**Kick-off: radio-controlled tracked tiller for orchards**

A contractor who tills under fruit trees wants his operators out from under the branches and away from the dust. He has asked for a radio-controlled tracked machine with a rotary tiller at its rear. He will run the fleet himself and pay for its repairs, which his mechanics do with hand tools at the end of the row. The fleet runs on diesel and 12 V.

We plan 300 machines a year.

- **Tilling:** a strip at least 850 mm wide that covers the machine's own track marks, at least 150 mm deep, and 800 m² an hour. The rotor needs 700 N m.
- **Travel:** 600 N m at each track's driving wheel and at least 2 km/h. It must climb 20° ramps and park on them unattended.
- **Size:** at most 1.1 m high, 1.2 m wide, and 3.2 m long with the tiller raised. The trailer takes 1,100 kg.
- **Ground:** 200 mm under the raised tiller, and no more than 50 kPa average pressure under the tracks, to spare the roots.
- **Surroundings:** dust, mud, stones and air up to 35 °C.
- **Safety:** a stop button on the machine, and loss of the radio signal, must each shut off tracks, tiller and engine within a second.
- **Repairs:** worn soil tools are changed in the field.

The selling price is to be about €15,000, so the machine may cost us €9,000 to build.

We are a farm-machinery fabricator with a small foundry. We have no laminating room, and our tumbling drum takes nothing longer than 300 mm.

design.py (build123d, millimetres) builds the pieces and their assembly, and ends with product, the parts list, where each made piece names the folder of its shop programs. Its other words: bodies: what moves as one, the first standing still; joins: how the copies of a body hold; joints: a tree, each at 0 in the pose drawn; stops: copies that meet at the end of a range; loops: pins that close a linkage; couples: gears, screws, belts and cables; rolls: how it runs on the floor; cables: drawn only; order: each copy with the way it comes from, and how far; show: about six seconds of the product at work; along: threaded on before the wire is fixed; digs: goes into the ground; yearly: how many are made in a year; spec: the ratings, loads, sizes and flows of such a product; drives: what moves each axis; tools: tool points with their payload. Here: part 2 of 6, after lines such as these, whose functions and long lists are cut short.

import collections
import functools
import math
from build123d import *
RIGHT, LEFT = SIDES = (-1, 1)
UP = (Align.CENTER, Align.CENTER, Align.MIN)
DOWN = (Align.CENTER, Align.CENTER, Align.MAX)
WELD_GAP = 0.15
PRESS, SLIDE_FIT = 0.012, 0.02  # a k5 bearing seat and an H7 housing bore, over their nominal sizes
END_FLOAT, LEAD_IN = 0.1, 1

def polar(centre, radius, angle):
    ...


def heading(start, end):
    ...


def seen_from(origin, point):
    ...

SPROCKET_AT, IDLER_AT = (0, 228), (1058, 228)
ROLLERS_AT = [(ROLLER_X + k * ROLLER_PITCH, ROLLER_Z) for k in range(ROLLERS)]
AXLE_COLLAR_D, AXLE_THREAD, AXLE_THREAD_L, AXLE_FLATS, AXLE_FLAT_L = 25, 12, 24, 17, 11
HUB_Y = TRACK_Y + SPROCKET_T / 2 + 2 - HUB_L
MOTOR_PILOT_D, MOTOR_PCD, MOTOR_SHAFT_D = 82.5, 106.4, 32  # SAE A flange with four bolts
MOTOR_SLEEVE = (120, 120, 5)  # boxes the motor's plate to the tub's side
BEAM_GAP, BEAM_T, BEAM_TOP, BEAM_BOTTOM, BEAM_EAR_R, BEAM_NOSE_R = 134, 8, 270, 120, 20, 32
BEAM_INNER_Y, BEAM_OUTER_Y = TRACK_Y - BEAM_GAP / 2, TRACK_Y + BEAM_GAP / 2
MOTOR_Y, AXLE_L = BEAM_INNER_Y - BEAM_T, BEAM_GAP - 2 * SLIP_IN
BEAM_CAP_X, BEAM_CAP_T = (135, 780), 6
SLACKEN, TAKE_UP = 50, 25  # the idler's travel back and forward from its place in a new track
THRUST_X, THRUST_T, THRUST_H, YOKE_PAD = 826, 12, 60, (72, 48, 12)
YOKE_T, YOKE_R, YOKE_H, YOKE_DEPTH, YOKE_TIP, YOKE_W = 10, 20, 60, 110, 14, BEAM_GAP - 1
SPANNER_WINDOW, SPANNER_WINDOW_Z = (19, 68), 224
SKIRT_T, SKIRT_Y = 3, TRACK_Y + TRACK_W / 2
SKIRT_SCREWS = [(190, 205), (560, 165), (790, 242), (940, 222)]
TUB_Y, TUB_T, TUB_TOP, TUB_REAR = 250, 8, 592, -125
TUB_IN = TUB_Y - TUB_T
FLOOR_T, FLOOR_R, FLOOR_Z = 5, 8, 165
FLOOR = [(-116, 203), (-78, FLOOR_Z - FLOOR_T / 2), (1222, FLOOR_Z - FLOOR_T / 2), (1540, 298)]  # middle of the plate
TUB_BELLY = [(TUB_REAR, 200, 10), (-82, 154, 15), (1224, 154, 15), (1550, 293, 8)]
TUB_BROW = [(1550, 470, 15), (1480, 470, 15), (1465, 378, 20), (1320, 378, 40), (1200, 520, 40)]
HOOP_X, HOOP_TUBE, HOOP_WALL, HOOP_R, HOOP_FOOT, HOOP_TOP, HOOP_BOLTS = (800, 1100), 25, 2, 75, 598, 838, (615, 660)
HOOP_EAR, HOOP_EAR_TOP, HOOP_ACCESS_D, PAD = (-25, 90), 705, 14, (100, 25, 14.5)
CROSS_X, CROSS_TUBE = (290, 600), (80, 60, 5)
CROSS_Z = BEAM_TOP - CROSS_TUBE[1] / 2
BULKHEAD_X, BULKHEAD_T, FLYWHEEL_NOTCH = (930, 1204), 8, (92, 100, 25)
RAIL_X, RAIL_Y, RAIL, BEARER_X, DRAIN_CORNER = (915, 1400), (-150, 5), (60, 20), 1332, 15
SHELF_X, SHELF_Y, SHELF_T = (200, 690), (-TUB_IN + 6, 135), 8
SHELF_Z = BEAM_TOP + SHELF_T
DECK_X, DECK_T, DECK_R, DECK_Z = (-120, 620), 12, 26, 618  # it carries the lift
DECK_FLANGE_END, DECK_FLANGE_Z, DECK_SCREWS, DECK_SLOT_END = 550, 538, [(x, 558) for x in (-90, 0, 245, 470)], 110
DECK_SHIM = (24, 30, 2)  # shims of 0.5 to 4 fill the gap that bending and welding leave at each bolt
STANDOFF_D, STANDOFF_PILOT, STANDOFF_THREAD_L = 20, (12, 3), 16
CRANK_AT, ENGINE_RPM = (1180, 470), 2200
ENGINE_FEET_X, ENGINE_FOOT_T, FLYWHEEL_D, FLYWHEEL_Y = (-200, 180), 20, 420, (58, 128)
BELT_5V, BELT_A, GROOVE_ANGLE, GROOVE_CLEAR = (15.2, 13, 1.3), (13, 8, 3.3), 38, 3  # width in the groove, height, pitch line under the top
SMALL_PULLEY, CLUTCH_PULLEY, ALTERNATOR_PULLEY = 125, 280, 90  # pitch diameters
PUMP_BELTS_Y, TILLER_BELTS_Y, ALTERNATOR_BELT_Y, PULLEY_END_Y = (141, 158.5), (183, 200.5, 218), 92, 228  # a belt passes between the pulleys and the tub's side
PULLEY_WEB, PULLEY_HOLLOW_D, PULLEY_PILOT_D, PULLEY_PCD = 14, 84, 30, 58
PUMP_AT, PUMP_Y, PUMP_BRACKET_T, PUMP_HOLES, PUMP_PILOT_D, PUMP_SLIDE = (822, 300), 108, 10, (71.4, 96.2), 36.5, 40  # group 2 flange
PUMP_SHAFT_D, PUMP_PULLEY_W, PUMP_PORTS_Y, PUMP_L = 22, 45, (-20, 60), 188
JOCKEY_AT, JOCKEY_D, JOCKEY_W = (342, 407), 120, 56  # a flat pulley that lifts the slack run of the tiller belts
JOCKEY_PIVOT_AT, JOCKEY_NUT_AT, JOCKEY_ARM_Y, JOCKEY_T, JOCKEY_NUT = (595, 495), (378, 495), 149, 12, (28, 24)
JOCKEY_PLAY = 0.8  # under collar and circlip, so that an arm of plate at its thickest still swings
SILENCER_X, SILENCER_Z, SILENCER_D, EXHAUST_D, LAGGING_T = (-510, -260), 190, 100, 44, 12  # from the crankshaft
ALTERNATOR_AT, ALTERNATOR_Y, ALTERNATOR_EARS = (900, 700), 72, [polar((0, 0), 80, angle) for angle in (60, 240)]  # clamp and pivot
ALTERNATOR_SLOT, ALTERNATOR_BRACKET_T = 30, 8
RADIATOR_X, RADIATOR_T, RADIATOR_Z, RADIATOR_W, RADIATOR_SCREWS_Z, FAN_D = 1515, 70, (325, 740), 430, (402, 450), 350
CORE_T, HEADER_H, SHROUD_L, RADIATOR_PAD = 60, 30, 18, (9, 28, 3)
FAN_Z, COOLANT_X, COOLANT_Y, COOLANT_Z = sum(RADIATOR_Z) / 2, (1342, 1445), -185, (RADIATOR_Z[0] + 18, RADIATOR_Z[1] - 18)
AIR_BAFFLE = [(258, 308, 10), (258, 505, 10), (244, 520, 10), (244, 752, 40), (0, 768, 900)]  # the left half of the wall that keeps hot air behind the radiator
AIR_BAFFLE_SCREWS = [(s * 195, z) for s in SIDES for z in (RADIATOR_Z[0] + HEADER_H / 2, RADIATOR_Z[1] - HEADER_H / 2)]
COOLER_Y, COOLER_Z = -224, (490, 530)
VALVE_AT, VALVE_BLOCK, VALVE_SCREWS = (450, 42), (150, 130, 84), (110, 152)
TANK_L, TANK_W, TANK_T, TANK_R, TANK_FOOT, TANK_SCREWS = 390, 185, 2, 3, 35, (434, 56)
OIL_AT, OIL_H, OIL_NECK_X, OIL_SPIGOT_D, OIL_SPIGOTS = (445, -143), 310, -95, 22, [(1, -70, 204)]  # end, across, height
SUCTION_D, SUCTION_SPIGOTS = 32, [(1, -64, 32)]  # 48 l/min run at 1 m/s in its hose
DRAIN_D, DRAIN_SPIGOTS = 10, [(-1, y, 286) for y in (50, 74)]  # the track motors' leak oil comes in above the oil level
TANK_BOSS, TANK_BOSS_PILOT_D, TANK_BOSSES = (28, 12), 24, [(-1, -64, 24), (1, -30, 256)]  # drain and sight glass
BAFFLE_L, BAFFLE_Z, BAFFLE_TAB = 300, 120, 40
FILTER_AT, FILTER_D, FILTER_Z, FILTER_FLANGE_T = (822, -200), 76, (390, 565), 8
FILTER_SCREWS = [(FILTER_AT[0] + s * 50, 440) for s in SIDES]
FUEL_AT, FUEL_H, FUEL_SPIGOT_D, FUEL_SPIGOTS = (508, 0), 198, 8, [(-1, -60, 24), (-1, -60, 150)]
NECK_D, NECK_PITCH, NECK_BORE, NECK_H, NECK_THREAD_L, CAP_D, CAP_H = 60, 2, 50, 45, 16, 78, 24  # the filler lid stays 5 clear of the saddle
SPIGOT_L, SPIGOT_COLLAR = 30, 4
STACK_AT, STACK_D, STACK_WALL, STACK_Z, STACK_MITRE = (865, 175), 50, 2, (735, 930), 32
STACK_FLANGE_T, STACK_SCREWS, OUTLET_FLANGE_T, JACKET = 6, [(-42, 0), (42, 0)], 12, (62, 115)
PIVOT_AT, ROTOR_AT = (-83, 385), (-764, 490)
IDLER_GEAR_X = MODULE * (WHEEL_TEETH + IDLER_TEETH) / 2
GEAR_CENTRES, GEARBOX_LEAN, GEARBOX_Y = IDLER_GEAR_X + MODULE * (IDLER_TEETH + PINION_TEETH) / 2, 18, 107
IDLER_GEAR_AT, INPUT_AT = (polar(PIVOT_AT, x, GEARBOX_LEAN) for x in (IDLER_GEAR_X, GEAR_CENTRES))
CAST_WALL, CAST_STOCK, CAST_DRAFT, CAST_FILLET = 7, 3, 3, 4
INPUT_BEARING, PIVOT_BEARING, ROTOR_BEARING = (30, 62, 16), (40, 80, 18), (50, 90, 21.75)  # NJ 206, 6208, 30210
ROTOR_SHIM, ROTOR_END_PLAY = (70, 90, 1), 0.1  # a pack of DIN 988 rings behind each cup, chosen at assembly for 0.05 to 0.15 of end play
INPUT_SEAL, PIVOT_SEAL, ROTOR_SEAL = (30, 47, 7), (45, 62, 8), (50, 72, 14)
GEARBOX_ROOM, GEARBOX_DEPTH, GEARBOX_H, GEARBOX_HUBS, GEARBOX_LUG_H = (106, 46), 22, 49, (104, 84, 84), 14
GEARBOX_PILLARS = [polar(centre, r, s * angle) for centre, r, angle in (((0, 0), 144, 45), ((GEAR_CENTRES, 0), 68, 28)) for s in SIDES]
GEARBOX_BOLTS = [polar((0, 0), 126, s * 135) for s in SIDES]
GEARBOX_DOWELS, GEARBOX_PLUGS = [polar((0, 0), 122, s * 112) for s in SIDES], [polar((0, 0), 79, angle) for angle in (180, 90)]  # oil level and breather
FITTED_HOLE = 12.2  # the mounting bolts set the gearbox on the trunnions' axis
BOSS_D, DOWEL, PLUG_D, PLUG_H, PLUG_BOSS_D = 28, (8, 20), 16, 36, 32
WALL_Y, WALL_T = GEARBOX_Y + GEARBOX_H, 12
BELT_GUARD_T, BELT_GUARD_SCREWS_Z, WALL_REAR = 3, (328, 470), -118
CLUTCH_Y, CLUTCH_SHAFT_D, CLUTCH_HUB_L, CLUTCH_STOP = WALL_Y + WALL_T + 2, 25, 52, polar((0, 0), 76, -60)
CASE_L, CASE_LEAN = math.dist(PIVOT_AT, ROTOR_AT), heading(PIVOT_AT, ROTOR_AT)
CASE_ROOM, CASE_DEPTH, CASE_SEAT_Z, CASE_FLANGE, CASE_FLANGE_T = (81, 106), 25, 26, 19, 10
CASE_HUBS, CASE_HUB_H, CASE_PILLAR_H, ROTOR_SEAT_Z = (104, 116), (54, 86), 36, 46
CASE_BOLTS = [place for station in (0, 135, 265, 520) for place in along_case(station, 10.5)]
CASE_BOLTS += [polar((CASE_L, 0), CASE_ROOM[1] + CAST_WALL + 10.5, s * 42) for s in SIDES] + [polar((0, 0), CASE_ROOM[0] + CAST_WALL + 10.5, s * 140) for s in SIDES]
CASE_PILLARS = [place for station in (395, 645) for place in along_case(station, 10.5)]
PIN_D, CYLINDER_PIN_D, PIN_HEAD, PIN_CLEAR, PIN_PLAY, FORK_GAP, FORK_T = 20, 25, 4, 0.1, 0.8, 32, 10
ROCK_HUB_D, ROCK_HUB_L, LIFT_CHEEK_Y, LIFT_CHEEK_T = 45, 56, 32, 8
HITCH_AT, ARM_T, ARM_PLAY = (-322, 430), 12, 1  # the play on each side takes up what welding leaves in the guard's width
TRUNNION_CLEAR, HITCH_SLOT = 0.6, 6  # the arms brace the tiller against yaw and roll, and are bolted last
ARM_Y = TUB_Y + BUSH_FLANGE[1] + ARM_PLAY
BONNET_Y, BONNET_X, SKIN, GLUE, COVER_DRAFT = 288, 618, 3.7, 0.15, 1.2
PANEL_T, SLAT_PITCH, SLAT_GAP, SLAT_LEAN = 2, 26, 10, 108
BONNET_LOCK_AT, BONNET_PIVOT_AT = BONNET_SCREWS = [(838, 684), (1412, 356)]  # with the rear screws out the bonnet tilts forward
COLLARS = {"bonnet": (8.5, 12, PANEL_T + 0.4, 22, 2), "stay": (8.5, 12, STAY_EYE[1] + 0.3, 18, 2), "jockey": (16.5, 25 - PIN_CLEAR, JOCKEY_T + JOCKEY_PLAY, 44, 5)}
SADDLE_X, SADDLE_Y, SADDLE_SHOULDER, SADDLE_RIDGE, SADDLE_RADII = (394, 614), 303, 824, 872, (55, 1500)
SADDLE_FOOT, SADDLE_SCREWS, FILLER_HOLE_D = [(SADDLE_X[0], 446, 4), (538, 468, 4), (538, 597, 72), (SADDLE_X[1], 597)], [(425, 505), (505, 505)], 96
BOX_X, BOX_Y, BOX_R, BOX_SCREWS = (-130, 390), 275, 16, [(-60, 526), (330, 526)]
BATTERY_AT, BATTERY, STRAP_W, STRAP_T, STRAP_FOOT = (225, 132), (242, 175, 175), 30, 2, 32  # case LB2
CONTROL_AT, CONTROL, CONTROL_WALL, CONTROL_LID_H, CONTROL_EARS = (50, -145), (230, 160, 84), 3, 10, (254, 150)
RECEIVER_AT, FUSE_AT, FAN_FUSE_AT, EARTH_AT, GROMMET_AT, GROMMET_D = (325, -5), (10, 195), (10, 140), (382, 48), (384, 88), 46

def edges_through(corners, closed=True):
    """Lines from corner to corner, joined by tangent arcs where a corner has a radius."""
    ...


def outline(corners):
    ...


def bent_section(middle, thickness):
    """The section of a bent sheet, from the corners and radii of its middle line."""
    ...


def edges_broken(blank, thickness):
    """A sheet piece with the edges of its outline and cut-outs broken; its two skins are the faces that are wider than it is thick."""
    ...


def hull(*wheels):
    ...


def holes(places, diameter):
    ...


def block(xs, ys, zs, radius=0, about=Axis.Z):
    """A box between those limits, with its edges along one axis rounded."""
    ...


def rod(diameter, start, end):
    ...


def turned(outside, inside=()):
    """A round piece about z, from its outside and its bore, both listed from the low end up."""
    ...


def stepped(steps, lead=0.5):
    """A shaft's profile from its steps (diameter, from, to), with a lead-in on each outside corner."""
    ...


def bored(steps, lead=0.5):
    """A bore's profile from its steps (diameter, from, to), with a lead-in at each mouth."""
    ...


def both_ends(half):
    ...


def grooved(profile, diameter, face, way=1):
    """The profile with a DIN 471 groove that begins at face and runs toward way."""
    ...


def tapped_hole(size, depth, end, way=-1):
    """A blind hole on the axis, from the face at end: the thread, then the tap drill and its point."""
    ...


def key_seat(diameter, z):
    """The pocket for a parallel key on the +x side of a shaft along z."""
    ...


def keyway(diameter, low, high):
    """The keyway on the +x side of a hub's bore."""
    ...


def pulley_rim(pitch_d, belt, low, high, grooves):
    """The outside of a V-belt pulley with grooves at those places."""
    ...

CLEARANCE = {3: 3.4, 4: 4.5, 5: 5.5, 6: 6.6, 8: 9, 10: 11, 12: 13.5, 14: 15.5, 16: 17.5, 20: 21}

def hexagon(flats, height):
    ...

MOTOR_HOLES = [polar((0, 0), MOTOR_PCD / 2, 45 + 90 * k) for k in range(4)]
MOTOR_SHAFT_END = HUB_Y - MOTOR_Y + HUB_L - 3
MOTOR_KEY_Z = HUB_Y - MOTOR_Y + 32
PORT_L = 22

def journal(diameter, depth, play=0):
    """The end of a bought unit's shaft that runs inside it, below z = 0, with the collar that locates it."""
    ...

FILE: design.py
def make_track_motor_shaft():
    shoulder = HUB_Y - MOTOR_Y
    with BuildPart() as shaft:
        add(journal(40, 70))
        add(turned([(40, 0), (40, shoulder), (MOTOR_SHAFT_D - 0.02, shoulder), (MOTOR_SHAFT_D - 0.02, MOTOR_SHAFT_END - 1), (MOTOR_SHAFT_D - 2, MOTOR_SHAFT_END)]))
        add(key_seat(MOTOR_SHAFT_D, MOTOR_KEY_Z), mode=Mode.SUBTRACT)
        add(tapped_hole(10, 25, MOTOR_SHAFT_END), mode=Mode.SUBTRACT)
    return shaft.part


def make_yoke():
    half, back = (YOKE_W - YOKE_T) / 2, -YOKE_DEPTH - YOKE_T / 2
    with BuildPart() as yoke:
        with BuildSketch(Plane.XY.offset(-YOKE_H / 2)):
            add(bent_section([(YOKE_TIP, -half), (back, -half, YOKE_R + YOKE_T / 2), (back, half, YOKE_R + YOKE_T / 2), (YOKE_TIP, half)], YOKE_T))
        extrude(amount=YOKE_H)
        with BuildSketch(Plane.XZ):  # the track's pull keeps the axle in these notches
            with Locations((10, 0)):
                RectangleRounded(40, AXLE_FLATS + 0.6, 2)
        extrude(amount=YOKE_W, both=True, mode=Mode.SUBTRACT)
        add(rod(CLEARANCE[16], (back - YOKE_T, 0, 0), (back + YOKE_T, 0, 0)), mode=Mode.SUBTRACT)
    return yoke.part


def make_yoke_pad():
    """It backs the yoke where the tension bolt bears."""
    with BuildPart() as pad:
        with BuildSketch():
            RectangleRounded(*YOKE_PAD[:2], 3)
            Circle(CLEARANCE[16] / 2, mode=Mode.SUBTRACT)
        extrude(amount=YOKE_PAD[2])
    return pad.part


def beam_cheek(rear):
    """A track beam's side: rear gives its outline behind the first roller."""
    nose_x = IDLER_AT[0] + TAKE_UP + BEAM_NOSE_R
    with BuildSketch() as cheek:
        add(outline([*rear, (ROLLERS_AT[-1][0] + 50, BEAM_BOTTOM, 60), (IDLER_AT[0] - 70, IDLER_AT[1] - BEAM_NOSE_R, 60), (nose_x, IDLER_AT[1] - BEAM_NOSE_R, 30),
                     (nose_x, IDLER_AT[1] + BEAM_NOSE_R, 30), (IDLER_AT[0] - 70, IDLER_AT[1] + BEAM_NOSE_R, 100), (IDLER_AT[0] - 140, BEAM_TOP, 100)]))
        with Locations(*ROLLERS_AT):
            Circle(BEAM_EAR_R)
        holes(ROLLERS_AT, 12.5)
        with Locations((IDLER_AT[0] + (TAKE_UP - SLACKEN) / 2, IDLER_AT[1])):
            SlotCenterToCenter(SLACKEN + TAKE_UP - 0.6, 12.6, mode=Mode.SUBTRACT)
    return cheek.sketch


def inner_cheek_blank():
    with BuildPart() as cheek:
        with BuildSketch():
            add(beam_cheek([(100, BEAM_TOP, 40), (66, 298, 30), (-70, 298, 34), (-70, 158, 34), (50, 158, 40), (140, BEAM_BOTTOM, 40)]))
            holes([SPROCKET_AT], MOTOR_PILOT_D + 0.3)
            holes([(SPROCKET_AT[0] + x, SPROCKET_AT[1] + z) for x, z in MOTOR_HOLES], 13)
            with Locations(*[(x, CROSS_Z + 5) for x in CROSS_X]):
                Rectangle(CROSS_TUBE[0] + 2 * WELD_GAP, CROSS_TUBE[1] + 10 + 2 * WELD_GAP, mode=Mode.SUBTRACT)
        extrude(amount=BEAM_T)
    return cheek.part


def make_inner_cheek():
    return edges_broken(inner_cheek_blank(), BEAM_T)


def outer_cheek_blank():
    with BuildPart() as cheek:
        with BuildSketch():
            add(beam_cheek([(125, BEAM_TOP, 8), (125, BEAM_BOTTOM, 20)]))
            holes(SKIRT_SCREWS, STANDOFF_PILOT[0] + WELD_GAP)
            with Locations(*[(THRUST_X + THRUST_T / 2 + s * (THRUST_T + SPANNER_WINDOW[0] + 2) / 2, SPANNER_WINDOW_Z) for s in SIDES]):  # for the spanners on the tension nuts
                RectangleRounded(*SPANNER_WINDOW, 5, mode=Mode.SUBTRACT)
        extrude(amount=BEAM_T)
    return cheek.part


def make_outer_cheek():
    return edges_broken(outer_cheek_blank(), BEAM_T)


def beam_cap_blank():
    with BuildPart() as cap:
        with BuildSketch():
            RectangleRounded(BEAM_CAP_X[1] - BEAM_CAP_X[0], BEAM_GAP + BEAM_T, 3)
        extrude(amount=BEAM_CAP_T)
    return cap.part


def make_beam_cap():
    return edges_broken(beam_cap_blank(), BEAM_CAP_T)


def make_thrust_plate():
    with BuildPart() as plate:
        with BuildSketch():
            Rectangle(BEAM_GAP - WELD_GAP, THRUST_H)
            Circle(16.5 / 2, mode=Mode.SUBTRACT)
        extrude(amount=THRUST_T)
    return plate.part


# ================================================================ tub

def tub_side_blank():
    under_deck = DECK_Z - DECK_T - DECK_R
    ears = [corner for x in HOOP_X[::-1] for corner in ((x + HOOP_EAR[1], TUB_TOP, 0 if x == HOOP_X[1] else 15), (x + HOOP_EAR[1], HOOP_EAR_TOP, 15), (x + HOOP_EAR[0], HOOP_EAR_TOP, 15), (x + HOOP_EAR[0], TUB_TOP, 15))]
    with BuildPart() as side:
        with BuildSketch():
            add(outline([*TUB_BELLY, *TUB_BROW, *ears, (DECK_FLANGE_END + 35, TUB_TOP, 10), (DECK_FLANGE_END + 10, under_deck, 10), (TUB_REAR, under_deck, 10)]))
            with Locations(SPROCKET_AT):
                RectangleRounded(MOTOR_SLEEVE[0] + 2 * WELD_GAP, MOTOR_SLEEVE[1] + 2 * WELD_GAP, 2 * MOTOR_SLEEVE[2], mode=Mode.SUBTRACT)
            with Locations(*[(x, CROSS_Z) for x in CROSS_X]):
                RectangleRounded(CROSS_TUBE[0] + 2 * WELD_GAP, CROSS_TUBE[1] + 2 * WELD_GAP, 2 * CROSS_TUBE[2], mode=Mode.SUBTRACT)
            holes([PIVOT_AT], TRUNNION_SEAT_D)
            holes(BONNET_SCREWS + SADDLE_SCREWS + BOX_SCREWS, STANDOFF_PILOT[0] + WELD_GAP)
            holes([(RADIATOR_X, z) for z in RADIATOR_SCREWS_Z], CLEARANCE[8])
            holes(TUB_THREADS, 8)
        extrude(amount=TUB_T)
    return side.part


def make_tub_side():
    return edges_broken(tub_side_blank(), TUB_T)


HOOP_SCREWS = [(x, z) for x in HOOP_X for z in HOOP_BOLTS]
TUB_THREADS = DECK_SCREWS + HOOP_SCREWS + FILTER_SCREWS
TRUNNION_SEAT_D, TRUNNION_CLIP_Z = 25, ARM_Y + ARM_T + ARM_PLAY - TUB_IN
TRUNNION = grooved(stepped([(TRUNNION_SEAT_D - 0.04, 0, TUB_T), (PIN_D - TRUNNION_CLEAR, TUB_T, TRUNNION_CLIP_Z + 3.8)]), PIN_D, TRUNNION_CLIP_Z)


def make_trunnion():
    """It is welded flush with the tub's inside, where the belts pass, in a hole that is reamed in the welded frame."""
    return turned(TRUNNION)


def floor_blank():
    radius = FLOOR_R + FLOOR_T / 2
    with BuildPart() as floor:
        with BuildSketch(Plane.XZ):
            add(bent_section([FLOOR[0], (*FLOOR[1], radius), (*FLOOR[2], radius), FLOOR[3]], FLOOR_T))
        extrude(amount=TUB_IN - WELD_GAP / 2, both=True)
        with Locations(*[(x, -60, FLOOR_Z) for x in (120, 450, 850, 1080)]):  # drains
            Cylinder(15, FLOOR_T, align=DOWN, mode=Mode.SUBTRACT)
    return floor.part


def make_floor():
    return edges_broken(floor_blank(), FLOOR_T)


def box_tube(width, height, wall, length, vented=True):
    with BuildPart() as tube:
        with BuildSketch():
            RectangleRounded(width, height, 2 * wall)
            RectangleRounded(width - 2 * wall, height - 2 * wall, wall, mode=Mode.SUBTRACT)
        extrude(amount=length)
        if vented:
            add(rod(VENT_HOLE_D, (0, 0, length / 2), (0, -height, length / 2)), mode=Mode.SUBTRACT)  # lets the air out in welding
    return tube.part


VENT_HOLE_D, MOTOR_SLEEVE_L = 6, MOTOR_Y - TUB_IN + 2


def make_cross_tube():
    return box_tube(*CROSS_TUBE, 2 * BEAM_OUTER_Y)


def make_motor_sleeve():
    return box_tube(*MOTOR_SLEEVE, MOTOR_SLEEVE_L, vented=False)


def cross_plate(height):
    """A plate across the tub, with its lower corners cut off so that water runs to the drains."""
    half = TUB_IN - WELD_GAP / 2
    left = [(half - DRAIN_CORNER, 0), (half, DRAIN_CORNER), (half, height)]
    return outline(left + [(-y, z) for y, z in left[::-1]])


def make_bulkhead():
    middle, width, depth = FLYWHEEL_NOTCH
    with BuildPart() as bulkhead:
        with BuildSketch():
            add(cross_plate(BEAM_TOP - FLOOR_Z))
            with Locations((middle, BEAM_TOP - FLOOR_Z)):
                RectangleRounded(width, 2 * depth, 10, mode=Mode.SUBTRACT)
        extrude(amount=BULKHEAD_T)
    return bulkhead.part


NOSE_SLOPE = math.radians(heading(*FLOOR[2:]))
BEARER_Z = FLOOR[2][1] + (BEARER_X + BULKHEAD_T - FLOOR[2][0]) * math.tan(NOSE_SLOPE) + FLOOR_T / 2 / math.cos(NOSE_SLOPE)


def make_rail_bearer():
    with BuildPart() as bearer:
        with BuildSketch():
            add(cross_plate(BEAM_TOP - BEARER_Z))
        extrude(amount=BULKHEAD_T)
    return bearer.part


RAIL_HOLES = [(CRANK_AT[0] + x - RAIL_X[0], 0) for x in ENGINE_FEET_X]


def make_engine_rail():
    with BuildPart() as rail:
        with BuildSketch():
            Rectangle(RAIL_X[1] - RAIL_X[0], RAIL[0], align=(Align.MIN, Align.CENTER))
            holes(RAIL_HOLES, 14)
        extrude(amount=RAIL[1])
    return rail.part


def grid(centre, spacing):
    return [(centre[0] + i * spacing[0] / 2, centre[1] + j * spacing[1] / 2) for i in SIDES for j in SIDES]


SHELF_THREADS = grid(OIL_AT, TANK_SCREWS) + grid(VALVE_AT, VALVE_SCREWS)


def make_shelf():
    with BuildPart() as shelf:
        with BuildSketch():
            add(outline([(x, y, 10) for x, y in ((SHELF_X[0], SHELF_Y[0]), (SHELF_X[1], SHELF_Y[0]), (SHELF_X[1], SHELF_Y[1]), (SHELF_X[0], SHELF_Y[1]))]))
            holes(SHELF_THREADS, 8)
        extrude(amount=SHELF_T)
    return shelf.part


def make_pump_bracket():
    with BuildPart() as bracket:
        with BuildSketch():
            add(outline([(-82, FLOOR_Z - PUMP_AT[1]), (82, FLOOR_Z - PUMP_AT[1]), (74, 68, 15), (-74, 68, 15)]))
            SlotCenterToCenter(PUMP_SLIDE, PUMP_PILOT_D + 0.5, mode=Mode.SUBTRACT)
            with Locations(*grid((0, 0), PUMP_HOLES)):
                SlotCenterToCenter(PUMP_SLIDE, CLEARANCE[8], mode=Mode.SUBTRACT)
        extrude(amount=PUMP_BRACKET_T)
    return bracket.part


def leaned(origin, lean, point):
    """A point of a case's own plan, in the side view."""
    return polar(polar(origin, point[0], lean), point[1], lean + 90)


WALL_THREADS = [leaned(PIVOT_AT, GEARBOX_LEAN, pillar) for pillar in GEARBOX_PILLARS]
CLUTCH_STOP_AT = (INPUT_AT[0] + CLUTCH_STOP[0], INPUT_AT[1] + CLUTCH_STOP[1])


def wall_blank():
    front = CROSS_X[0] - CROSS_TUBE[0] / 2 - WELD_GAP
    with BuildPart() as wall:
        with BuildSketch():
            add(outline([(90, FLOOR_Z), (front, FLOOR_Z), (front, 300, 20), (195, 540, 30), (WALL_REAR, 540, 20), (WALL_REAR, 300, 15), (90, 300, 40)]))
            with Locations((INPUT_AT[0], INPUT_AT[1] + 60)):  # the input shaft drops in here
                SlotCenterToCenter(120, 34, rotation=90, mode=Mode.SUBTRACT)
            holes(WALL_THREADS, 12)
            holes([CLUTCH_STOP_AT], 8)
        extrude(amount=WALL_T)
    return wall.part


def make_gearbox_wall():
    with BuildPart() as wall:
        add(wall_blank())
        for z in BELT_GUARD_SCREWS_Z:
            add(Pos(WALL_REAR, z, WALL_T / 2) * Rot(0, 90, 0) * tapped_hole(6, 12, 0, 1), mode=Mode.SUBTRACT)
    return wall.part


BELT_GUARD_SCREWS = [(WALL_Y + WALL_T / 2, z) for z in BELT_GUARD_SCREWS_Z]


def belt_guard_blank():
    """It closes the tub behind the clutch; the notch clears the gearbox's hub."""
    with BuildPart() as guard:
        with BuildSketch():
            add(outline([(y, z, 5) for y, z in ((WALL_Y - 6, 212), (TUB_IN - 2, 212), (TUB_IN - 2, 515), (WALL_Y - 6, 515))]))
            with Locations((WALL_Y - 9, PIVOT_AT[1])):
                RectangleRounded(20, 94, 4, mode=Mode.SUBTRACT)
            holes(BELT_GUARD_SCREWS, CLEARANCE[6])
        extrude(amount=BELT_GUARD_T)
    return guard.part


def make_belt_guard():
    return edges_broken(belt_guard_blank(), BELT_GUARD_T)


LOUVRE_Y = BONNET_Y - SKIN - GLUE - PANEL_T
STANDOFFS = {"bonnet": LOUVRE_Y - TUB_Y, "saddle": SADDLE_Y - PANEL_T - TUB_Y, "box": BOX_Y - PANEL_T - TUB_Y, "skirt": SKIRT_Y - SKIRT_T - BEAM_OUTER_Y - BEAM_T}


def standoff_profile(length):
    return stepped([(STANDOFF_PILOT[0], -STANDOFF_PILOT[1], 0), (STANDOFF_D, 0, length)])


def make_standoff(length):
    with BuildPart() as standoff:
        add(turned(standoff_profile(length)))
        if length > 25:
            add(tapped_hole(8, STANDOFF_THREAD_L, length), mode=Mode.SUBTRACT)
        else:
            Cylinder(8 / 2, 3 * length, mode=Mode.SUBTRACT)
    return standoff.part


def make_hoop():
    half, top = TUB_Y + HOOP_TUBE / 2, HOOP_TOP - HOOP_TUBE / 2
    with BuildPart() as hoop:
        with BuildSketch(Plane((0, -half, HOOP_FOOT))):
            RectangleRounded(HOOP_TUBE, HOOP_TUBE, 2 * HOOP_WALL)
            RectangleRounded(HOOP_TUBE - 2 * HOOP_WALL, HOOP_TUBE - 2 * HOOP_WALL, HOOP_WALL, mode=Mode.SUBTRACT)
        sweep(path=Plane.YZ * Wire(edges_through([(-half, HOOP_FOOT), (-half, top, HOOP_R), (half, top, HOOP_R), (half, HOOP_FOOT)], False)))
        for z in HOOP_BOLTS:
            add(rod(CLEARANCE[8], (0, -300, z), (0, 300, z)), mode=Mode.SUBTRACT)
            for s in SIDES:  # the screws pass the outer wall and clamp the inner one
                add(rod(HOOP_ACCESS_D, (0, s * half, z), (0, s * 300, z)), mode=Mode.SUBTRACT)
    return hoop.part


def make_pad():
    # 19 high when free; the bonnet squeezes it by about a quarter, and it is drawn squeezed
    with BuildPart() as pad:
        Box(PAD[1], PAD[0], PAD[2], align=UP)
    return pad.part


STRAP_SCREWS = [(BATTERY_AT[0] + s * (BATTERY[0] / 2 + STRAP_FOOT - 10), BATTERY_AT[1]) for s in SIDES]
RECEIVER_SCREWS = [(RECEIVER_AT[0] + s * 48, RECEIVER_AT[1]) for s in SIDES]
FUSE_SCREWS = [(x + s * 48, y) for x, y in (FUSE_AT, FAN_FUSE_AT) for s in SIDES]
DECK_THREADS = {8: grid(FUEL_AT, TANK_SCREWS[::-1]) + STRAP_SCREWS + [EARTH_AT], 6: grid(CONTROL_AT, CONTROL_EARS) + RECEIVER_SCREWS + FUSE_SCREWS}
OIL_NECK_AT, DECK_Y = (OIL_AT[0] + OIL_NECK_X, OIL_AT[1]), TUB_Y + DECK_SHIM[2] + DECK_T
JOCKEY_SCREW_AT = (JOCKEY_NUT_AT[0], JOCKEY_ARM_Y + JOCKEY_NUT[1] / 2)

def deck_blank():
    half, level = DECK_Y - DECK_T / 2, DECK_Z - DECK_T / 2
    flat = half - DECK_T / 2 - DECK_R
    with BuildPart() as deck:
        with BuildSketch(Plane.YZ.offset(DECK_X[0])):
            add(bent_section([(half, DECK_FLANGE_Z), (half, level, DECK_R + DECK_T / 2), (-half, level, DECK_R + DECK_T / 2), (-half, DECK_FLANGE_Z)], DECK_T))
        extrude(amount=DECK_X[1] - DECK_X[0])
        for s in SIDES:
            add(block((DECK_FLANGE_END, DECK_X[1]), (s * (flat - 1), s * 300), (500, 700)), mode=Mode.SUBTRACT)
        with BuildSketch(Plane.XY.offset(DECK_Z)):
            with Locations((DECK_SLOT_END, 0)):
                Rectangle(300, 2 * (LIFT_CHEEK_Y + LIFT_CHEEK_T + WELD_GAP), align=(Align.MAX, Align.CENTER))
            with Locations(OIL_NECK_AT):
                Circle(CAP_D / 2 + 4)
            with Locations(GROMMET_AT):
                Circle(GROMMET_D / 2)
            with Locations(JOCKEY_SCREW_AT):
                Circle(CLEARANCE[12] / 2)
        extrude(amount=-DECK_T, mode=Mode.SUBTRACT)
    return deck.part


def make_deck():
    with BuildPart() as deck:
        add(deck_blank())
        for x, z in DECK_SCREWS:
            add(rod(CLEARANCE[8], (x, -DECK_Y, z), (x, DECK_Y, z)), mode=Mode.SUBTRACT)
        with BuildSketch(Plane.XY.offset(DECK_Z)):
            for size, places in DECK_THREADS.items():
                with Locations(*places):
                    Circle(size / 2)
        extrude(amount=-DECK_T, mode=Mode.SUBTRACT)
    return deck.part


def make_deck_shim():
    with BuildPart() as shim:
        with BuildSketch():
            RectangleRounded(*DECK_SHIM[:2], 2)
            with Locations((0, DECK_SHIM[1] / 2)):
                SlotCenterToCenter(DECK_SHIM[1], 8.4, rotation=90, mode=Mode.SUBTRACT)
        extrude(amount=DECK_SHIM[2])
    return shim.part


# ================================================================ engine, hydraulics and tanks

ENGINE_BASE = BEAM_TOP + RAIL[1] - CRANK_AT[1]
PULLEY_HOLES = [polar((0, 0), PULLEY_PCD / 2, 90 + 120 * k) for k in range(3)]
ENGINE_PULLEY_L = PULLEY_END_Y - FLYWHEEL_Y[1]
ENGINE_PULLEY = pulley_rim(SMALL_PULLEY, BELT_5V, 0, ENGINE_PULLEY_L, [y - FLYWHEEL_Y[1] for y in PUMP_BELTS_Y + TILLER_BELTS_Y])
ENGINE_PULLEY_BORE = [*bored([(PULLEY_PILOT_D, 0, PULLEY_WEB)])[:2], (PULLEY_PILOT_D, PULLEY_WEB), (PULLEY_HOLLOW_D, PULLEY_WEB), *bored([(PULLEY_HOLLOW_D, PULLEY_WEB, ENGINE_PULLEY_L)])[2:]]
PUMP_PULLEY = pulley_rim(SMALL_PULLEY, BELT_5V, 0, PUMP_PULLEY_W, [y - FLYWHEEL_Y[1] for y in PUMP_BELTS_Y])
PUMP_PULLEY_BORE = bored([(PUMP_SHAFT_D, 0, PUMP_PULLEY_W)])


def stack_flange(bore):
    with BuildSketch() as flange:
        for screw in STACK_SCREWS:
            add(hull((0, 0, STACK_D / 2 + 9), (*screw, 12)))
        holes([(0, 0)], bore)
    return flange.face()


def make_stack_flange():
    with BuildPart() as flange:
        with BuildSketch():
            add(stack_flange(STACK_D + 2 * WELD_GAP))
            holes(STACK_SCREWS, CLEARANCE[8])
        extrude(amount=STACK_FLANGE_T)
    return flange.part


def silencer(lagging):
    """The silencer and its pipe about the crankshaft, with so much lagging, which stops short of the head."""
    port, mouth = Vector(-440, -50, 100), Vector(-440, STACK_AT[1], SILENCER_Z)
    with BuildPart() as body:
        add(rod(SILENCER_D + 2 * lagging, (SILENCER_X[0] - lagging, STACK_AT[1], SILENCER_Z), (SILENCER_X[1] + lagging, STACK_AT[1], SILENCER_Z)))
        add(rod(EXHAUST_D + 2 * lagging, port + (mouth - port).normalized() * 4 * lagging, mouth))
    return body.part


def make_silencer_jacket():
    stack = seen_from((CRANK_AT[0], 0), STACK_AT)
    with BuildPart() as jacket:
        add(silencer(LAGGING_T))
        add(silencer(0), mode=Mode.SUBTRACT)
        add(rod(STACK_D + 1, (*stack, SILENCER_Z), (*stack, SILENCER_Z + SILENCER_D)), mode=Mode.SUBTRACT)
    return jacket.part


def make_engine():
    """Single-cylinder diesel about its crankshaft: the cylinder lies to the rear, the flywheel on the left."""
    stack, outlet, alternator = seen_from((CRANK_AT[0], 0), STACK_AT), STACK_Z[0] - CRANK_AT[1], seen_from(CRANK_AT, ALTERNATOR_AT)
    ears = [(alternator[0] + x, alternator[1] + z) for x, z in ALTERNATOR_EARS]
    with BuildPart() as engine:
        with BuildSketch(Plane.XY.offset(ENGINE_BASE)):
            add(outline([(x, y, 12) for x, y in ((-232, -180), (212, -180), (212, 35), (-232, 35))]))
            with Locations(*[(x, y) for x in ENGINE_FEET_X for y in RAIL_Y]):  # sets the belts' centres while they are slack
                SlotCenterToCenter(24, CLEARANCE[14], mode=Mode.SUBTRACT)
        extrude(amount=ENGINE_FOOT_T)
        add(block((-165, 150), (-190, 50), (ENGINE_BASE + ENGINE_FOOT_T, 130), 45, Axis.Y))  # crankcase
        add(block((-150, 120), (-170, 30), (110, 200), 25))  # water jacket
        add(block((-400, -160), (-127, -17), (-62, 70), 25, Axis.X))  # cylinder
        add(block((-475, -400), (-147, 3), (-72, 78), 20, Axis.X))  # head
        add(block((-525, -475), (-127, -17), (-50, 60), 22, Axis.Y))  # rocker cover
        add(rod(180, (-10, -206, -10), (-10, -190, -10)))  # timing cover
        add(rod(44, (-290, -160, 20), (-290, -160, 110)))  # injection pump with the governor's actuator
        add(rod(52, (-330, -100, 60), (-330, -100, 170)))  # fuel filter with cock and water trap
        add(rod(10, (-179, 20, 10), (-160, 20, 10)))  # earth stud
        add(block((-310, -270), (-160, -120), (20, 50)))
        add(rod(46, (-440, -110, 70), (-440, -110, 130)))
        add(rod(130, (-440, -110, 130), (-440, -110, 290)))  # oil-bath air cleaner
        add(rod(44, (-440, -40, 70), (-440, -40, 112)))
        add(silencer(0))
        add(rod(STACK_D, (*stack, SILENCER_Z), (*stack, outlet)))
        with BuildSketch(Plane((*stack, outlet))):
            add(stack_flange(STACK_D - 2 * STACK_WALL))
            holes(STACK_SCREWS, 8)
        extrude(amount=-OUTLET_FLANGE_T)
        add(rod(STACK_D - 2 * STACK_WALL, (*stack, SILENCER_Z + 30), (*stack, outlet)), mode=Mode.SUBTRACT)
        add(rod(88, (62, -110, 232), (62, 50, 232)))  # starter
        add(rod(44, (0, -110, 245), (0, -20, 245)))
        add(block((-5, 40), (-100, -30), (195, 245)))
        add(block((75, 115), (COOLANT_Y - 18, -130), (180, COOLANT_Z[1] - CRANK_AT[1] + 20), 8))  # thermostat
        for z in COOLANT_Z:
            add(rod(30, (100, COOLANT_Y, z - CRANK_AT[1]), (COOLANT_X[0] - CRANK_AT[0], COOLANT_Y, z - CRANK_AT[1])))
        with BuildSketch(Plane.XZ.offset(-ALTERNATOR_Y)):  # alternator bracket
            add(hull((*ears[0], 14), (*ears[1], 14), (-175, 150, 14)))
            add(hull((-175, 150, 14), (-150, 110, 16)))
            with Locations(Location(ears[0], heading(*ears) + 90)):  # swinging the alternator tightens its belt
                SlotCenterToCenter(ALTERNATOR_SLOT, 28)
                SlotCenterToCenter(ALTERNATOR_SLOT, CLEARANCE[8] + 0.5, mode=Mode.SUBTRACT)
            holes([alternator], 44)
            holes(ears[1:], 8)
        extrude(amount=-ALTERNATOR_BRACKET_T)
        add(rod(30, (-150, 20, 110), (-150, ALTERNATOR_Y + 4, 110)))
        add(Plane.XZ.offset(-50) * Rot(180, 0, 0) * journal(70, 90, 0.1), mode=Mode.SUBTRACT)
    return engine.part


def make_crankshaft():
    """Crankshaft and flywheel; z = 0 is the crankcase's face."""
    low, high = (y - 50 for y in FLYWHEEL_Y)
    with BuildPart() as crank:
        add(journal(70, 90))
        add(turned([(FLYWHEEL_D - 110, low), (FLYWHEEL_D - 110, low + 24), *pulley_rim(FLYWHEEL_D - 2 * BELT_A[2], BELT_A, low + 24, high, [ALTERNATOR_BELT_Y - 50]),
                    (FLYWHEEL_D - 90, high), (FLYWHEEL_D - 110, high - 18), (150, high - 18), (130, high), (PULLEY_PILOT_D - 0.04, high), (PULLEY_PILOT_D - 0.04, high + 10)]))
        with Locations(*PULLEY_HOLES):
            add(tapped_hole(10, 22, high), mode=Mode.SUBTRACT)
    return crank.part


def make_engine_pulley():
    with BuildPart() as pulley:
        add(turned(ENGINE_PULLEY, ENGINE_PULLEY_BORE))
        with Locations(*PULLEY_HOLES):
            Cylinder(CLEARANCE[10] / 2, PULLEY_WEB, align=UP, mode=Mode.SUBTRACT)
    return pulley.part


def make_pump_pulley():
    with BuildPart() as pulley:
        add(turned(PUMP_PULLEY, PUMP_PULLEY_BORE))
        add(keyway(PUMP_SHAFT_D, 0, PUMP_PULLEY_W), mode=Mode.SUBTRACT)
    return pulley.part


def make_jockey_post():
    with BuildPart() as post:
        with BuildSketch():
            add(outline([(CROSS_X[1] - 30, BEAM_TOP), (CROSS_X[1] + 30, BEAM_TOP), *[(JOCKEY_PIVOT_AT[0] - s * 38, JOCKEY_PIVOT_AT[1] + 38, 30) for s in SIDES]]))
            holes([JOCKEY_PIVOT_AT], 16)
        extrude(amount=JOCKEY_T)
    return post.part


JOCKEY_FITS = [(JOCKEY_PIVOT_AT, COLLARS["jockey"][1] + PIN_CLEAR), (JOCKEY_NUT_AT, PIN_D)]


def make_jockey_arm():
    with BuildPart() as arm:
        with BuildSketch():
            add(hull((*JOCKEY_PIVOT_AT, 36), (*JOCKEY_NUT_AT, 28)))
            add(hull((*JOCKEY_NUT_AT, 28), (*JOCKEY_AT, 24)))
            holes([JOCKEY_AT], 16)
            for place, diameter in JOCKEY_FITS:
                holes([place], diameter)
        extrude(amount=JOCKEY_T)
    return arm.part


JOCKEY_CLIP_Z = JOCKEY_T + JOCKEY_PLAY
JOCKEY_SWIVEL = grooved(stepped([(JOCKEY_NUT[0], -JOCKEY_NUT[1], 0), (PIN_D - PIN_CLEAR, 0, JOCKEY_CLIP_Z + 4)]), PIN_D, JOCKEY_CLIP_Z)
JOCKEY_HUB_L = PULLEY_END_Y - JOCKEY_ARM_Y


def make_jockey_nut():
    """It swivels in the arm; a screw from the deck draws it up."""
    with BuildPart() as nut:
        add(turned(JOCKEY_SWIVEL))
        add(rod(12, (0, -JOCKEY_NUT[0], -JOCKEY_NUT[1] / 2), (0, JOCKEY_NUT[0], -JOCKEY_NUT[1] / 2)), mode=Mode.SUBTRACT)
    return nut.part


def make_jockey_hub():
    return turned(stepped([(40, 0, JOCKEY_HUB_L - JOCKEY_W - 0.1), (30, JOCKEY_HUB_L - JOCKEY_W - 0.1, JOCKEY_HUB_L)]), bored([(16.2, 0, JOCKEY_HUB_L)]))


def make_jockey_pulley():
    end = JOCKEY_W / 2
    return turned(stepped([(JOCKEY_D, -end, end)], 1), both_ends([(30.1, end), (52, end), (52, 3), (JOCKEY_D - 8, 3), (JOCKEY_D - 8, end)]))


PUMP_SHOULDER = FLYWHEEL_Y[1] - PUMP_Y
PUMP_SHAFT_END = PUMP_SHOULDER + PUMP_PULLEY_W - 2


def make_pump():
    with BuildPart() as pump:
        with BuildSketch():
            RectangleRounded(90, 116, 9)
            holes(grid((0, 0), PUMP_HOLES), 8)
        extrude(amount=-16)
        Cylinder(PUMP_PILOT_D / 2, 5, align=UP)
        add(block((-42, 42), (-40, 40), (-PUMP_L, -16), 18))
        for y in PUMP_PORTS_Y:
            add(rod(24, (-42, -10, y - PUMP_Y), (-42 - PORT_L, -10, y - PUMP_Y)))
        add(rod(56, (0, 0, -PUMP_L), (0, 0, -PUMP_L - 5)))  # inlet flange
        add(journal(28, 50, 0.1), mode=Mode.SUBTRACT)
    return pump.part


def make_pump_shaft():
    with BuildPart() as shaft:
        add(journal(28, 50))
        add(turned([(28, 0), (28, PUMP_SHOULDER), (PUMP_SHAFT_D - 0.02, PUMP_SHOULDER), (PUMP_SHAFT_D - 0.02, PUMP_SHAFT_END - 1), (PUMP_SHAFT_D - 2, PUMP_SHAFT_END)]))
        add(key_seat(PUMP_SHAFT_D, PUMP_SHOULDER + 20), mode=Mode.SUBTRACT)
        add(tapped_hole(10, 25, PUMP_SHAFT_END), mode=Mode.SUBTRACT)
    return shaft.part


def make_alternator():
    with BuildPart() as alternator:
        add(turned([(100, -130), (126, -110), (126, -14), (116, 0)]))
        with BuildSketch():
            add(hull(*[(x, -y, 13) for x, y in ALTERNATOR_EARS]))
            holes([(x, -y) for x, y in ALTERNATOR_EARS], CLEARANCE[8])
        extrude(amount=-12)
        add(rod(8, (30, 0, -130), (30, 0, -144)))  # B+ stud
        add(journal(17, 60, 0.1), mode=Mode.SUBTRACT)
    return alternator.part


def make_alternator_rotor():
    middle = ALTERNATOR_BELT_Y - ALTERNATOR_Y
    with BuildPart() as rotor:
        add(journal(17, 60))
        add(turned(pulley_rim(ALTERNATOR_PULLEY, BELT_A, middle - 9, middle + 9, [middle])))
    return rotor.part


FAN_HUB_X, FAN_MOTOR, GUARD_RING_PITCH, RADIATOR_LUG_Y = -CORE_T / 2 - SHROUD_L - 42, (100, 40), 12, TUB_IN - RADIATOR_PAD[2]


def make_radiator():
    """Radiator with an oil-cooler section, a shroud over the whole core, and the fan's motor, about the fan's axis."""
    (low, high), half, back = (z - FAN_Z for z in RADIATOR_Z), RADIATOR_W / 2, -CORE_T / 2
    with BuildPart() as radiator:
        add(block((back - SHROUD_L, -back), (-half, half), (low + 20, high - 20)))
        add(block((back - SHROUD_L + 2, back), (2 - half, half - 2), (low + 22, high - 22)), mode=Mode.SUBTRACT)
        add(rod(FAN_D + 14, (back - SHROUD_L, 0, 0), (FAN_HUB_X - 6, 0, 0)))
        add(rod(FAN_D + 8, (back - 4, 0, 0), (FAN_HUB_X - 6, 0, 0)), mode=Mode.SUBTRACT)
        for z in (low, high - HEADER_H):
            add(block((-RADIATOR_T / 2, RADIATOR_T / 2), (-half - 2, half + 2), (z, z + HEADER_H), 5, Axis.Y))
        add(rod(44, (-10, 0, high), (-10, 0, high + 18)))  # pressure cap
        for s in SIDES:
            add(block((-16, 16), (s * half, s * RADIATOR_LUG_Y), (RADIATOR_SCREWS_Z[0] - FAN_Z - 14, RADIATOR_SCREWS_Z[1] - FAN_Z + 14)))
            for z in RADIATOR_SCREWS_Z:
                add(rod(8, (0, s * (RADIATOR_LUG_Y - 20), z - FAN_Z), (0, s * RADIATOR_LUG_Y, z - FAN_Z)), mode=Mode.SUBTRACT)
        for y, z in AIR_BAFFLE_SCREWS:
            add(rod(6, (RADIATOR_T / 2 - 14, y, z - FAN_Z), (RADIATOR_T / 2, y, z - FAN_Z)), mode=Mode.SUBTRACT)
        for z in COOLANT_Z:
            add(rod(30, (0, COOLANT_Y, z - FAN_Z), (COOLANT_X[1] - RADIATOR_X, COOLANT_Y, z - FAN_Z)))
        add(block((-20, 20), (COOLER_Y - 14, 1 - half), (COOLER_Z[0] - FAN_Z - 20, COOLER_Z[1] - FAN_Z + 20), 6, Axis.X))
        for z in COOLER_Z:
            add(rod(OIL_SPIGOT_D, (-20, COOLER_Y, z - FAN_Z), (COOLANT_X[1] - RADIATOR_X, COOLER_Y, z - FAN_Z)))
        with BuildSketch(Plane.YZ.offset(FAN_HUB_X)):
            with PolarLocations(FAN_D / 4 + 3, 4, 45):
                Rectangle(FAN_D / 2 + 6, 12)
            for radius in range(FAN_D // 2 + 6, FAN_MOTOR[0] // 2, -GUARD_RING_PITCH):  # finger guard
                add(Face(Wire.make_circle(radius), [Wire.make_circle(radius - 3)]))
        extrude(amount=-6)
        add(rod(FAN_MOTOR[0], (FAN_HUB_X, 0, 0), (FAN_HUB_X - FAN_MOTOR[1], 0, 0)))
        add(Plane.YZ.offset(FAN_HUB_X) * journal(10, 30, 0.1), mode=Mode.SUBTRACT)
    return radiator.part


def air_baffle_blank():
    with BuildPart() as baffle:
        with BuildSketch():
            add(outline(AIR_BAFFLE + [(-y, *rest) for y, *rest in AIR_BAFFLE[-2::-1]]))
            with Locations((0, FAN_Z)):
                RectangleRounded(RADIATOR_W, RADIATOR_Z[1] - RADIATOR_Z[0] - 2 * HEADER_H, 8, mode=Mode.SUBTRACT)
            holes(AIR_BAFFLE_SCREWS, CLEARANCE[6])
        extrude(amount=PANEL_T)
    return baffle.part


def make_air_baffle():
    return edges_broken(air_baffle_blank(), PANEL_T)


def make_fan():
    with BuildPart() as fan:
        add(journal(10, 30))
        add(rod(90, (0, 0, 4), (0, 0, 36)))
        for k in range(7):
            add(Rot(0, 0, 360 * k / 7) * Pos(0, 0, 20) * Rot(28, 0, 0) * block((30, FAN_D / 2 - 3), (-32, 32), (-1, 1), 12))
    return fan.part


VALVE_REAR_PORTS, VALVE_FRONT_PORTS, VALVE_TOP_PORTS = (-48, -16, 16, 48), [(-18, 32), (18, 32), (-50, 68)], [(-58, -2), (-58, 40)]
VALVE_BRAKE_PORTS = (-40, 0)


def make_valve_block():
    """Manifold with three proportional valves, counterbalance and check valves, reliefs, and the shuttle that opens both brakes."""
    length, width, height = VALVE_BLOCK
    with BuildPart() as valves:
        with BuildSketch():
            RectangleRounded(length, VALVE_SCREWS[1] + 22, 6)
            holes(grid((0, 0), VALVE_SCREWS), CLEARANCE[8])
        extrude(amount=8)
        Box(length, width, height, align=UP)
        with Locations((14, 22, height)):
            with GridLocations(42, 42, 3, 2):
                Cylinder(18, 62, align=UP)  # coils
        for y in VALVE_REAR_PORTS:
            add(rod(22, (-length / 2, y, 52), (-length / 2 - PORT_L, y, 52)))
        for y in VALVE_BRAKE_PORTS:
            add(rod(14, (-length / 2, y, 74), (-length / 2 - PORT_L, y, 74)))
        for y, z in VALVE_FRONT_PORTS:
            add(rod(24, (length / 2, y, z), (length / 2 + PORT_L, y, z)))
        for x, y in VALVE_TOP_PORTS:
            add(rod(20, (x, y, height), (x, y, height + PORT_L)))
    return valves.part


FILTER_PORTS = [(1, COOLER_Y, COOLER_Z[1]), (-1, OIL_AT[1] + OIL_SPIGOTS[0][1], SHELF_Z + OIL_SPIGOTS[0][2])]  # end, y, z


def make_return_filter():
    """It hangs on the tub's right side under the bonnet; the element lifts out under the screwed lid."""
    (x, y), (low, high) = FILTER_AT, FILTER_Z
    with BuildPart() as housing:
        with Locations((x, y)):
            add(turned(stepped([(FILTER_D, low, high)], 4)))
            add(Pos(0, 0, high) * hexagon(30, 12))
        add(block((x - 62, x + 62), (-TUB_IN, FILTER_FLANGE_T - TUB_IN), (low + 25, low + 75), 8, Axis.Y))
        for screw_x, z in FILTER_SCREWS:
            add(rod(CLEARANCE[8], (screw_x, -TUB_IN, z), (screw_x, y, z)), mode=Mode.SUBTRACT)
        for end, port_y, z in FILTER_PORTS:
            add(rod(OIL_SPIGOT_D, (x, port_y, z), (x + end * (FILTER_D / 2 + SPIGOT_L), port_y, z)))
    return housing.part


def tank_walls(height):
    """Middle line of a tank's ends and top, with its two feet."""
    end, radius = TANK_L / 2 - TANK_T / 2, TANK_R + TANK_T / 2
    left = [(-TANK_L / 2 - TANK_FOOT, TANK_T / 2), (-end, TANK_T / 2, radius), (-end, height - TANK_T / 2, radius)]
    return left + [(-corner[0], *corner[1:]) for corner in left[::-1]]


OIL_PORTS, FUEL_PORTS = {OIL_SPIGOT_D: OIL_SPIGOTS, SUCTION_D: SUCTION_SPIGOTS, DRAIN_D: DRAIN_SPIGOTS, TANK_BOSS_PILOT_D: TANK_BOSSES}, {FUEL_SPIGOT_D: FUEL_SPIGOTS}
TANK_SIDE_Y = TANK_W / 2 - 3


def make_tank_top(height, neck_x, ports):
    with BuildPart() as top:
        with BuildSketch(Plane.XZ):
            add(bent_section(tank_walls(height), TANK_T))
        extrude(amount=TANK_W / 2, both=True)
        with Locations(*grid((0, 0), TANK_SCREWS)):
            Cylinder(CLEARANCE[8] / 2, TANK_T, align=UP, mode=Mode.SUBTRACT)
        add(rod(NECK_D - 4 + WELD_GAP, (neck_x, 0, height - TANK_T), (neck_x, 0, height)), mode=Mode.SUBTRACT)
        for diameter, places in ports.items():
            for end, y, z in places:
                add(rod(diameter + WELD_GAP, (end * (TANK_L / 2 - TANK_T), y, z), (end * TANK_L / 2, y, z)), mode=Mode.SUBTRACT)
    return top.part


def make_tank_side(height):
    """One side and half of the bottom."""
    half, bottom, end, top = TANK_SIDE_Y - TANK_T / 2, 8, TANK_L / 2 - TANK_T - 0.1, height - TANK_T - 0.1
    with BuildPart() as side:
        with BuildSketch(Plane.YZ):
            add(bent_section([(-half, top), (-half, bottom, TANK_R + TANK_T / 2), (-WELD_GAP / 2, bottom)], TANK_T))
        extrude(amount=end, both=True)
        fillet(side.edges().filter_by(Axis.Y).group_by(Axis.Z)[-1], TANK_R)
    return side.part


def make_oil_tank_side():
    with BuildPart() as side:
        add(make_tank_side(OIL_H))
        with Locations((0, 0, BAFFLE_Z + TANK_T / 2)):
            Box(BAFFLE_TAB + 2 * WELD_GAP, TANK_W, TANK_T + WELD_GAP, mode=Mode.SUBTRACT)
    return side.part


def make_tank_baffle():
    """Returning oil runs the tank's length above it, and sheds its air, before it comes back to the suction."""
    front = TANK_L / 2 - TANK_T - WELD_GAP / 2
    with BuildPart() as baffle:
        with BuildSketch():
            with Locations((front - BAFFLE_L / 2, 0)):
                RectangleRounded(BAFFLE_L, 2 * (TANK_SIDE_Y - TANK_T) - WELD_GAP, 10)
            Rectangle(BAFFLE_TAB, TANK_W - 2)
        extrude(amount=TANK_T)
    return baffle.part


TANK_BOSS_PROFILE = stepped([(TANK_BOSS_PILOT_D, -TANK_T, 0), (TANK_BOSS[0], 0, TANK_BOSS[1])])


def make_tank_boss():
    return turned(TANK_BOSS_PROFILE, [(PLUG_D, -TANK_T), (PLUG_D, TANK_BOSS[1])])


NECK_RELIEF = NECK_H - NECK_THREAD_L
NECK = [(NECK_D - 5, -TANK_T), (NECK_D - 4, 0.5 - TANK_T), (NECK_D - 4, 0), (NECK_D, 0), (NECK_D, NECK_RELIEF - 4.15), (NECK_D - 3, NECK_RELIEF - 4.15), (NECK_D - 3, NECK_RELIEF),
        (NECK_D, NECK_RELIEF), (NECK_D, NECK_H - 1.5), (NECK_D - 3, NECK_H)]
NECK_INSIDE = [(NECK_BORE, -TANK_T), (NECK_BORE, NECK_H - 0.5), (NECK_BORE + 1, NECK_H)]


def make_neck():
    return turned(NECK, NECK_INSIDE)


def make_tank_cap():
    """z = 0 is the gasket that seats on the neck."""
    with BuildPart() as cap:
        add(turned(stepped([(CAP_D, 10 - CAP_H, 10)], 1.5), [(NECK_D, 10 - CAP_H), (NECK_D, 0), (0, 0), (0, 10)]))
        with PolarLocations(CAP_D / 2 + 3, 10):
            Cylinder(6, 2 * CAP_H, mode=Mode.SUBTRACT)
    return cap.part


def spigot_profiles(diameter):
    """A hose spigot with a welding collar and a bead that keeps the hose on."""
    outside = [(diameter, -TANK_T), (diameter, 0), (diameter + 8, 0), (diameter + 8, SPIGOT_COLLAR), (diameter, SPIGOT_COLLAR), (diameter, SPIGOT_L - 9), (diameter + 1.2, SPIGOT_L - 6),
               (diameter + 1.2, SPIGOT_L - 5), (diameter - 1, SPIGOT_L)]
    return outside, [(diameter - 4, -TANK_T), (diameter - 4, SPIGOT_L)]


def make_spigot(diameter):
    return turned(*spigot_profiles(diameter))


# ================================================================ gearbox and chain case

ROTOR_SHIM_Z = ROTOR_SEAT_Z + ROTOR_BEARING[2] + ROTOR_END_PLAY / 2
# each bearing pocket: place, bearing, z of its floor, seal, z of the hub's face
GEARBOX_POCKETS = [((x, 0), bearing, GEARBOX_DEPTH + bearing[2] + END_FLOAT, seal, GEARBOX_H)
                   for x, bearing, seal in ((0, PIVOT_BEARING, PIVOT_SEAL), (IDLER_GEAR_X, INPUT_BEARING, INPUT_SEAL), (GEAR_CENTRES, INPUT_BEARING, INPUT_SEAL))]
CASE_POCKETS = [((0, 0), PIVOT_BEARING, CASE_SEAT_Z + PIVOT_BEARING[2] + END_FLOAT, PIVOT_SEAL, CASE_HUB_H[0]), ((CASE_L, 0), ROTOR_BEARING, ROTOR_SHIM_Z + ROTOR_SHIM[2], ROTOR_SEAL, CASE_HUB_H[1])]
DRAFT = math.tan(math.radians(CAST_DRAFT))
SPOT_FACE_D = 18


def drafted(wheels, low, high, rounding=0):
    """A boss or dish that has the size of those circles at z = 0 and narrows upward."""
    at = lambda z: [(x, y, r - z * DRAFT) for x, y, r in wheels]
    if len(wheels) == 1:
        body = Solid.make_cone(at(low)[0][2], at(high)[0][2], high - low, Plane((*wheels[0][:2], low)))
    else:
        body = Solid.extrude_taper(Pos(0, 0, low) * hull(*at(low)), (0, 0, high - low), CAST_DRAFT)
    return body.fillet(rounding, body.edges().group_by(Axis.Z)[-1]) if rounding else body


def case_ends(room, pockets):
    """The circles of a case's room, about its first and its last shaft."""
    return [(*pockets[0][0], room[0]), (*pockets[-1][0], room[1])]


def case_core(room, depth, pockets):
    """The room inside a case half, and the cored holes in its hubs."""
    with BuildPart() as core:
        add(drafted(case_ends(room, pockets), -CAST_STOCK, depth, CAST_FILLET))
        for place, _, _, seal, top in pockets:
            add(drafted([(*place, seal[1] / 2 - CAST_STOCK + depth * DRAFT)], depth - 1, top + CAST_STOCK))
    return core.part


def casting(room, depth, pockets, hubs, lugs, plugs, flange=None):
    """One half of a case as it leaves the sand: a dish with hubs and lugs, and stock on each face that is machined."""
    ends, roof = case_ends(room, pockets), depth + CAST_WALL
    with BuildPart() as half:
        add(drafted([(x, y, r + CAST_WALL) for x, y, r in ends], -CAST_STOCK, roof, CAST_WALL + CAST_FILLET))
        for (place, *_, top), diameter in zip(pockets, hubs):
            add(drafted([(*place, diameter / 2 + top * DRAFT)], depth, top + CAST_STOCK))
        for plug in plugs:
            add(drafted([(*plug, PLUG_BOSS_D / 2 + 1)], depth, PLUG_H + CAST_STOCK))
        fillet(half.edges().filter_by_position(Axis.Z, roof - 0.01, roof + 0.01).filter_by(lambda edge: edge.is_closed), CAST_FILLET - 1)
        if flange:
            add(drafted([(x, y, r + CAST_WALL + flange[0]) for x, y, r in ends], -CAST_STOCK, flange[1]))
        for place, diameter, top in lugs:
            root = polar(place, 24, heading(place, (min(max(place[0], 0), ends[1][0]), 0)))
            if top > roof:  # a pillar, with a web to the wall
                add(drafted([(*place, diameter / 2)], -CAST_STOCK, top))
                add(drafted([(*place, diameter / 2 - 3), (*root, diameter / 2 + 2)], -CAST_STOCK, roof - 2))
            else:
                add(drafted([(*place, diameter / 2), (*root, diameter / 2 + 5)], -CAST_STOCK, top))
        add(case_core(room, depth, pockets), mode=Mode.SUBTRACT)
    return half.part


def lead_in(place, diameter, face, way, size=LEAD_IN):
    """The chamfer of a bore that goes from that face toward way."""
    return Solid.make_cone(diameter / 2 + size + 1, diameter / 2 - 1, size + 2, Plane((*place, face - way), z_dir=(0, 0, way)))


def machined(raw, depth, pockets, seats, dowels, plugs):
    """The casting with its joint face, bearing and seal bores, bolt seats (place, hole, height, face), dowel holes and oil plugs."""
    with BuildPart() as half:
        add(raw)
        split(bisect_by=Plane.XY, keep=Keep.TOP)
        for (x, y), bearing, floor, seal, top in pockets:
            add(rod(bearing[1] + SLIDE_FIT, (x, y, 0), (x, y, floor)), mode=Mode.SUBTRACT)
            add(rod(seal[1], (x, y, floor), (x, y, top)), mode=Mode.SUBTRACT)
            add(rod(bearing[1] + 40, (x, y, top), (x, y, top + 10)), mode=Mode.SUBTRACT)
            add([lead_in((x, y), bearing[1], depth, 1), lead_in((x, y), seal[1], top, -1)], mode=Mode.SUBTRACT)
        for (x, y), hole_d, top, face_d in seats:
            add(rod(hole_d, (x, y, 0), (x, y, top)), mode=Mode.SUBTRACT)
            add(rod(face_d, (x, y, top), (x, y, 70)), mode=Mode.SUBTRACT)
        for x, y in dowels:
            add(rod(DOWEL[0], (x, y, 0), (x, y, 20)), mode=Mode.SUBTRACT)
            add(lead_in((x, y), DOWEL[0], 0, 1, LEAD_IN / 2), mode=Mode.SUBTRACT)
        for plug in plugs:
            add(rod(PLUG_D, (*plug, 10), (*plug, PLUG_H)), mode=Mode.SUBTRACT)
            add(rod(PLUG_BOSS_D + 4, (*plug, PLUG_H), (*plug, 70)), mode=Mode.SUBTRACT)
    return half.part


GEARBOX_SEATS = [(place, FITTED_HOLE, GEARBOX_H, BOSS_D) for place in GEARBOX_PILLARS] + [(place, CLEARANCE[8], GEARBOX_LUG_H, SPOT_FACE_D) for place in GEARBOX_BOLTS]
CASE_SEATS = [(place, CLEARANCE[10], CASE_PILLAR_H, BOSS_D) for place in CASE_PILLARS] + [(place, CLEARANCE[8], CASE_FLANGE_T, SPOT_FACE_D) for place in CASE_BOLTS]


def gearbox_casting():
    lugs = [(place, BOSS_D + 4, GEARBOX_H + CAST_STOCK) for place in GEARBOX_PILLARS] + [(place, BOSS_D + 4, GEARBOX_LUG_H + 1.5) for place in GEARBOX_BOLTS]
    return casting(GEARBOX_ROOM, GEARBOX_DEPTH, GEARBOX_POCKETS, GEARBOX_HUBS, lugs + [(place, BOSS_D - 6, GEARBOX_LUG_H) for place in GEARBOX_DOWELS], GEARBOX_PLUGS)


def make_gearbox_half():
    return machined(gearbox_casting(), GEARBOX_DEPTH, GEARBOX_POCKETS, GEARBOX_SEATS, GEARBOX_DOWELS, GEARBOX_PLUGS)
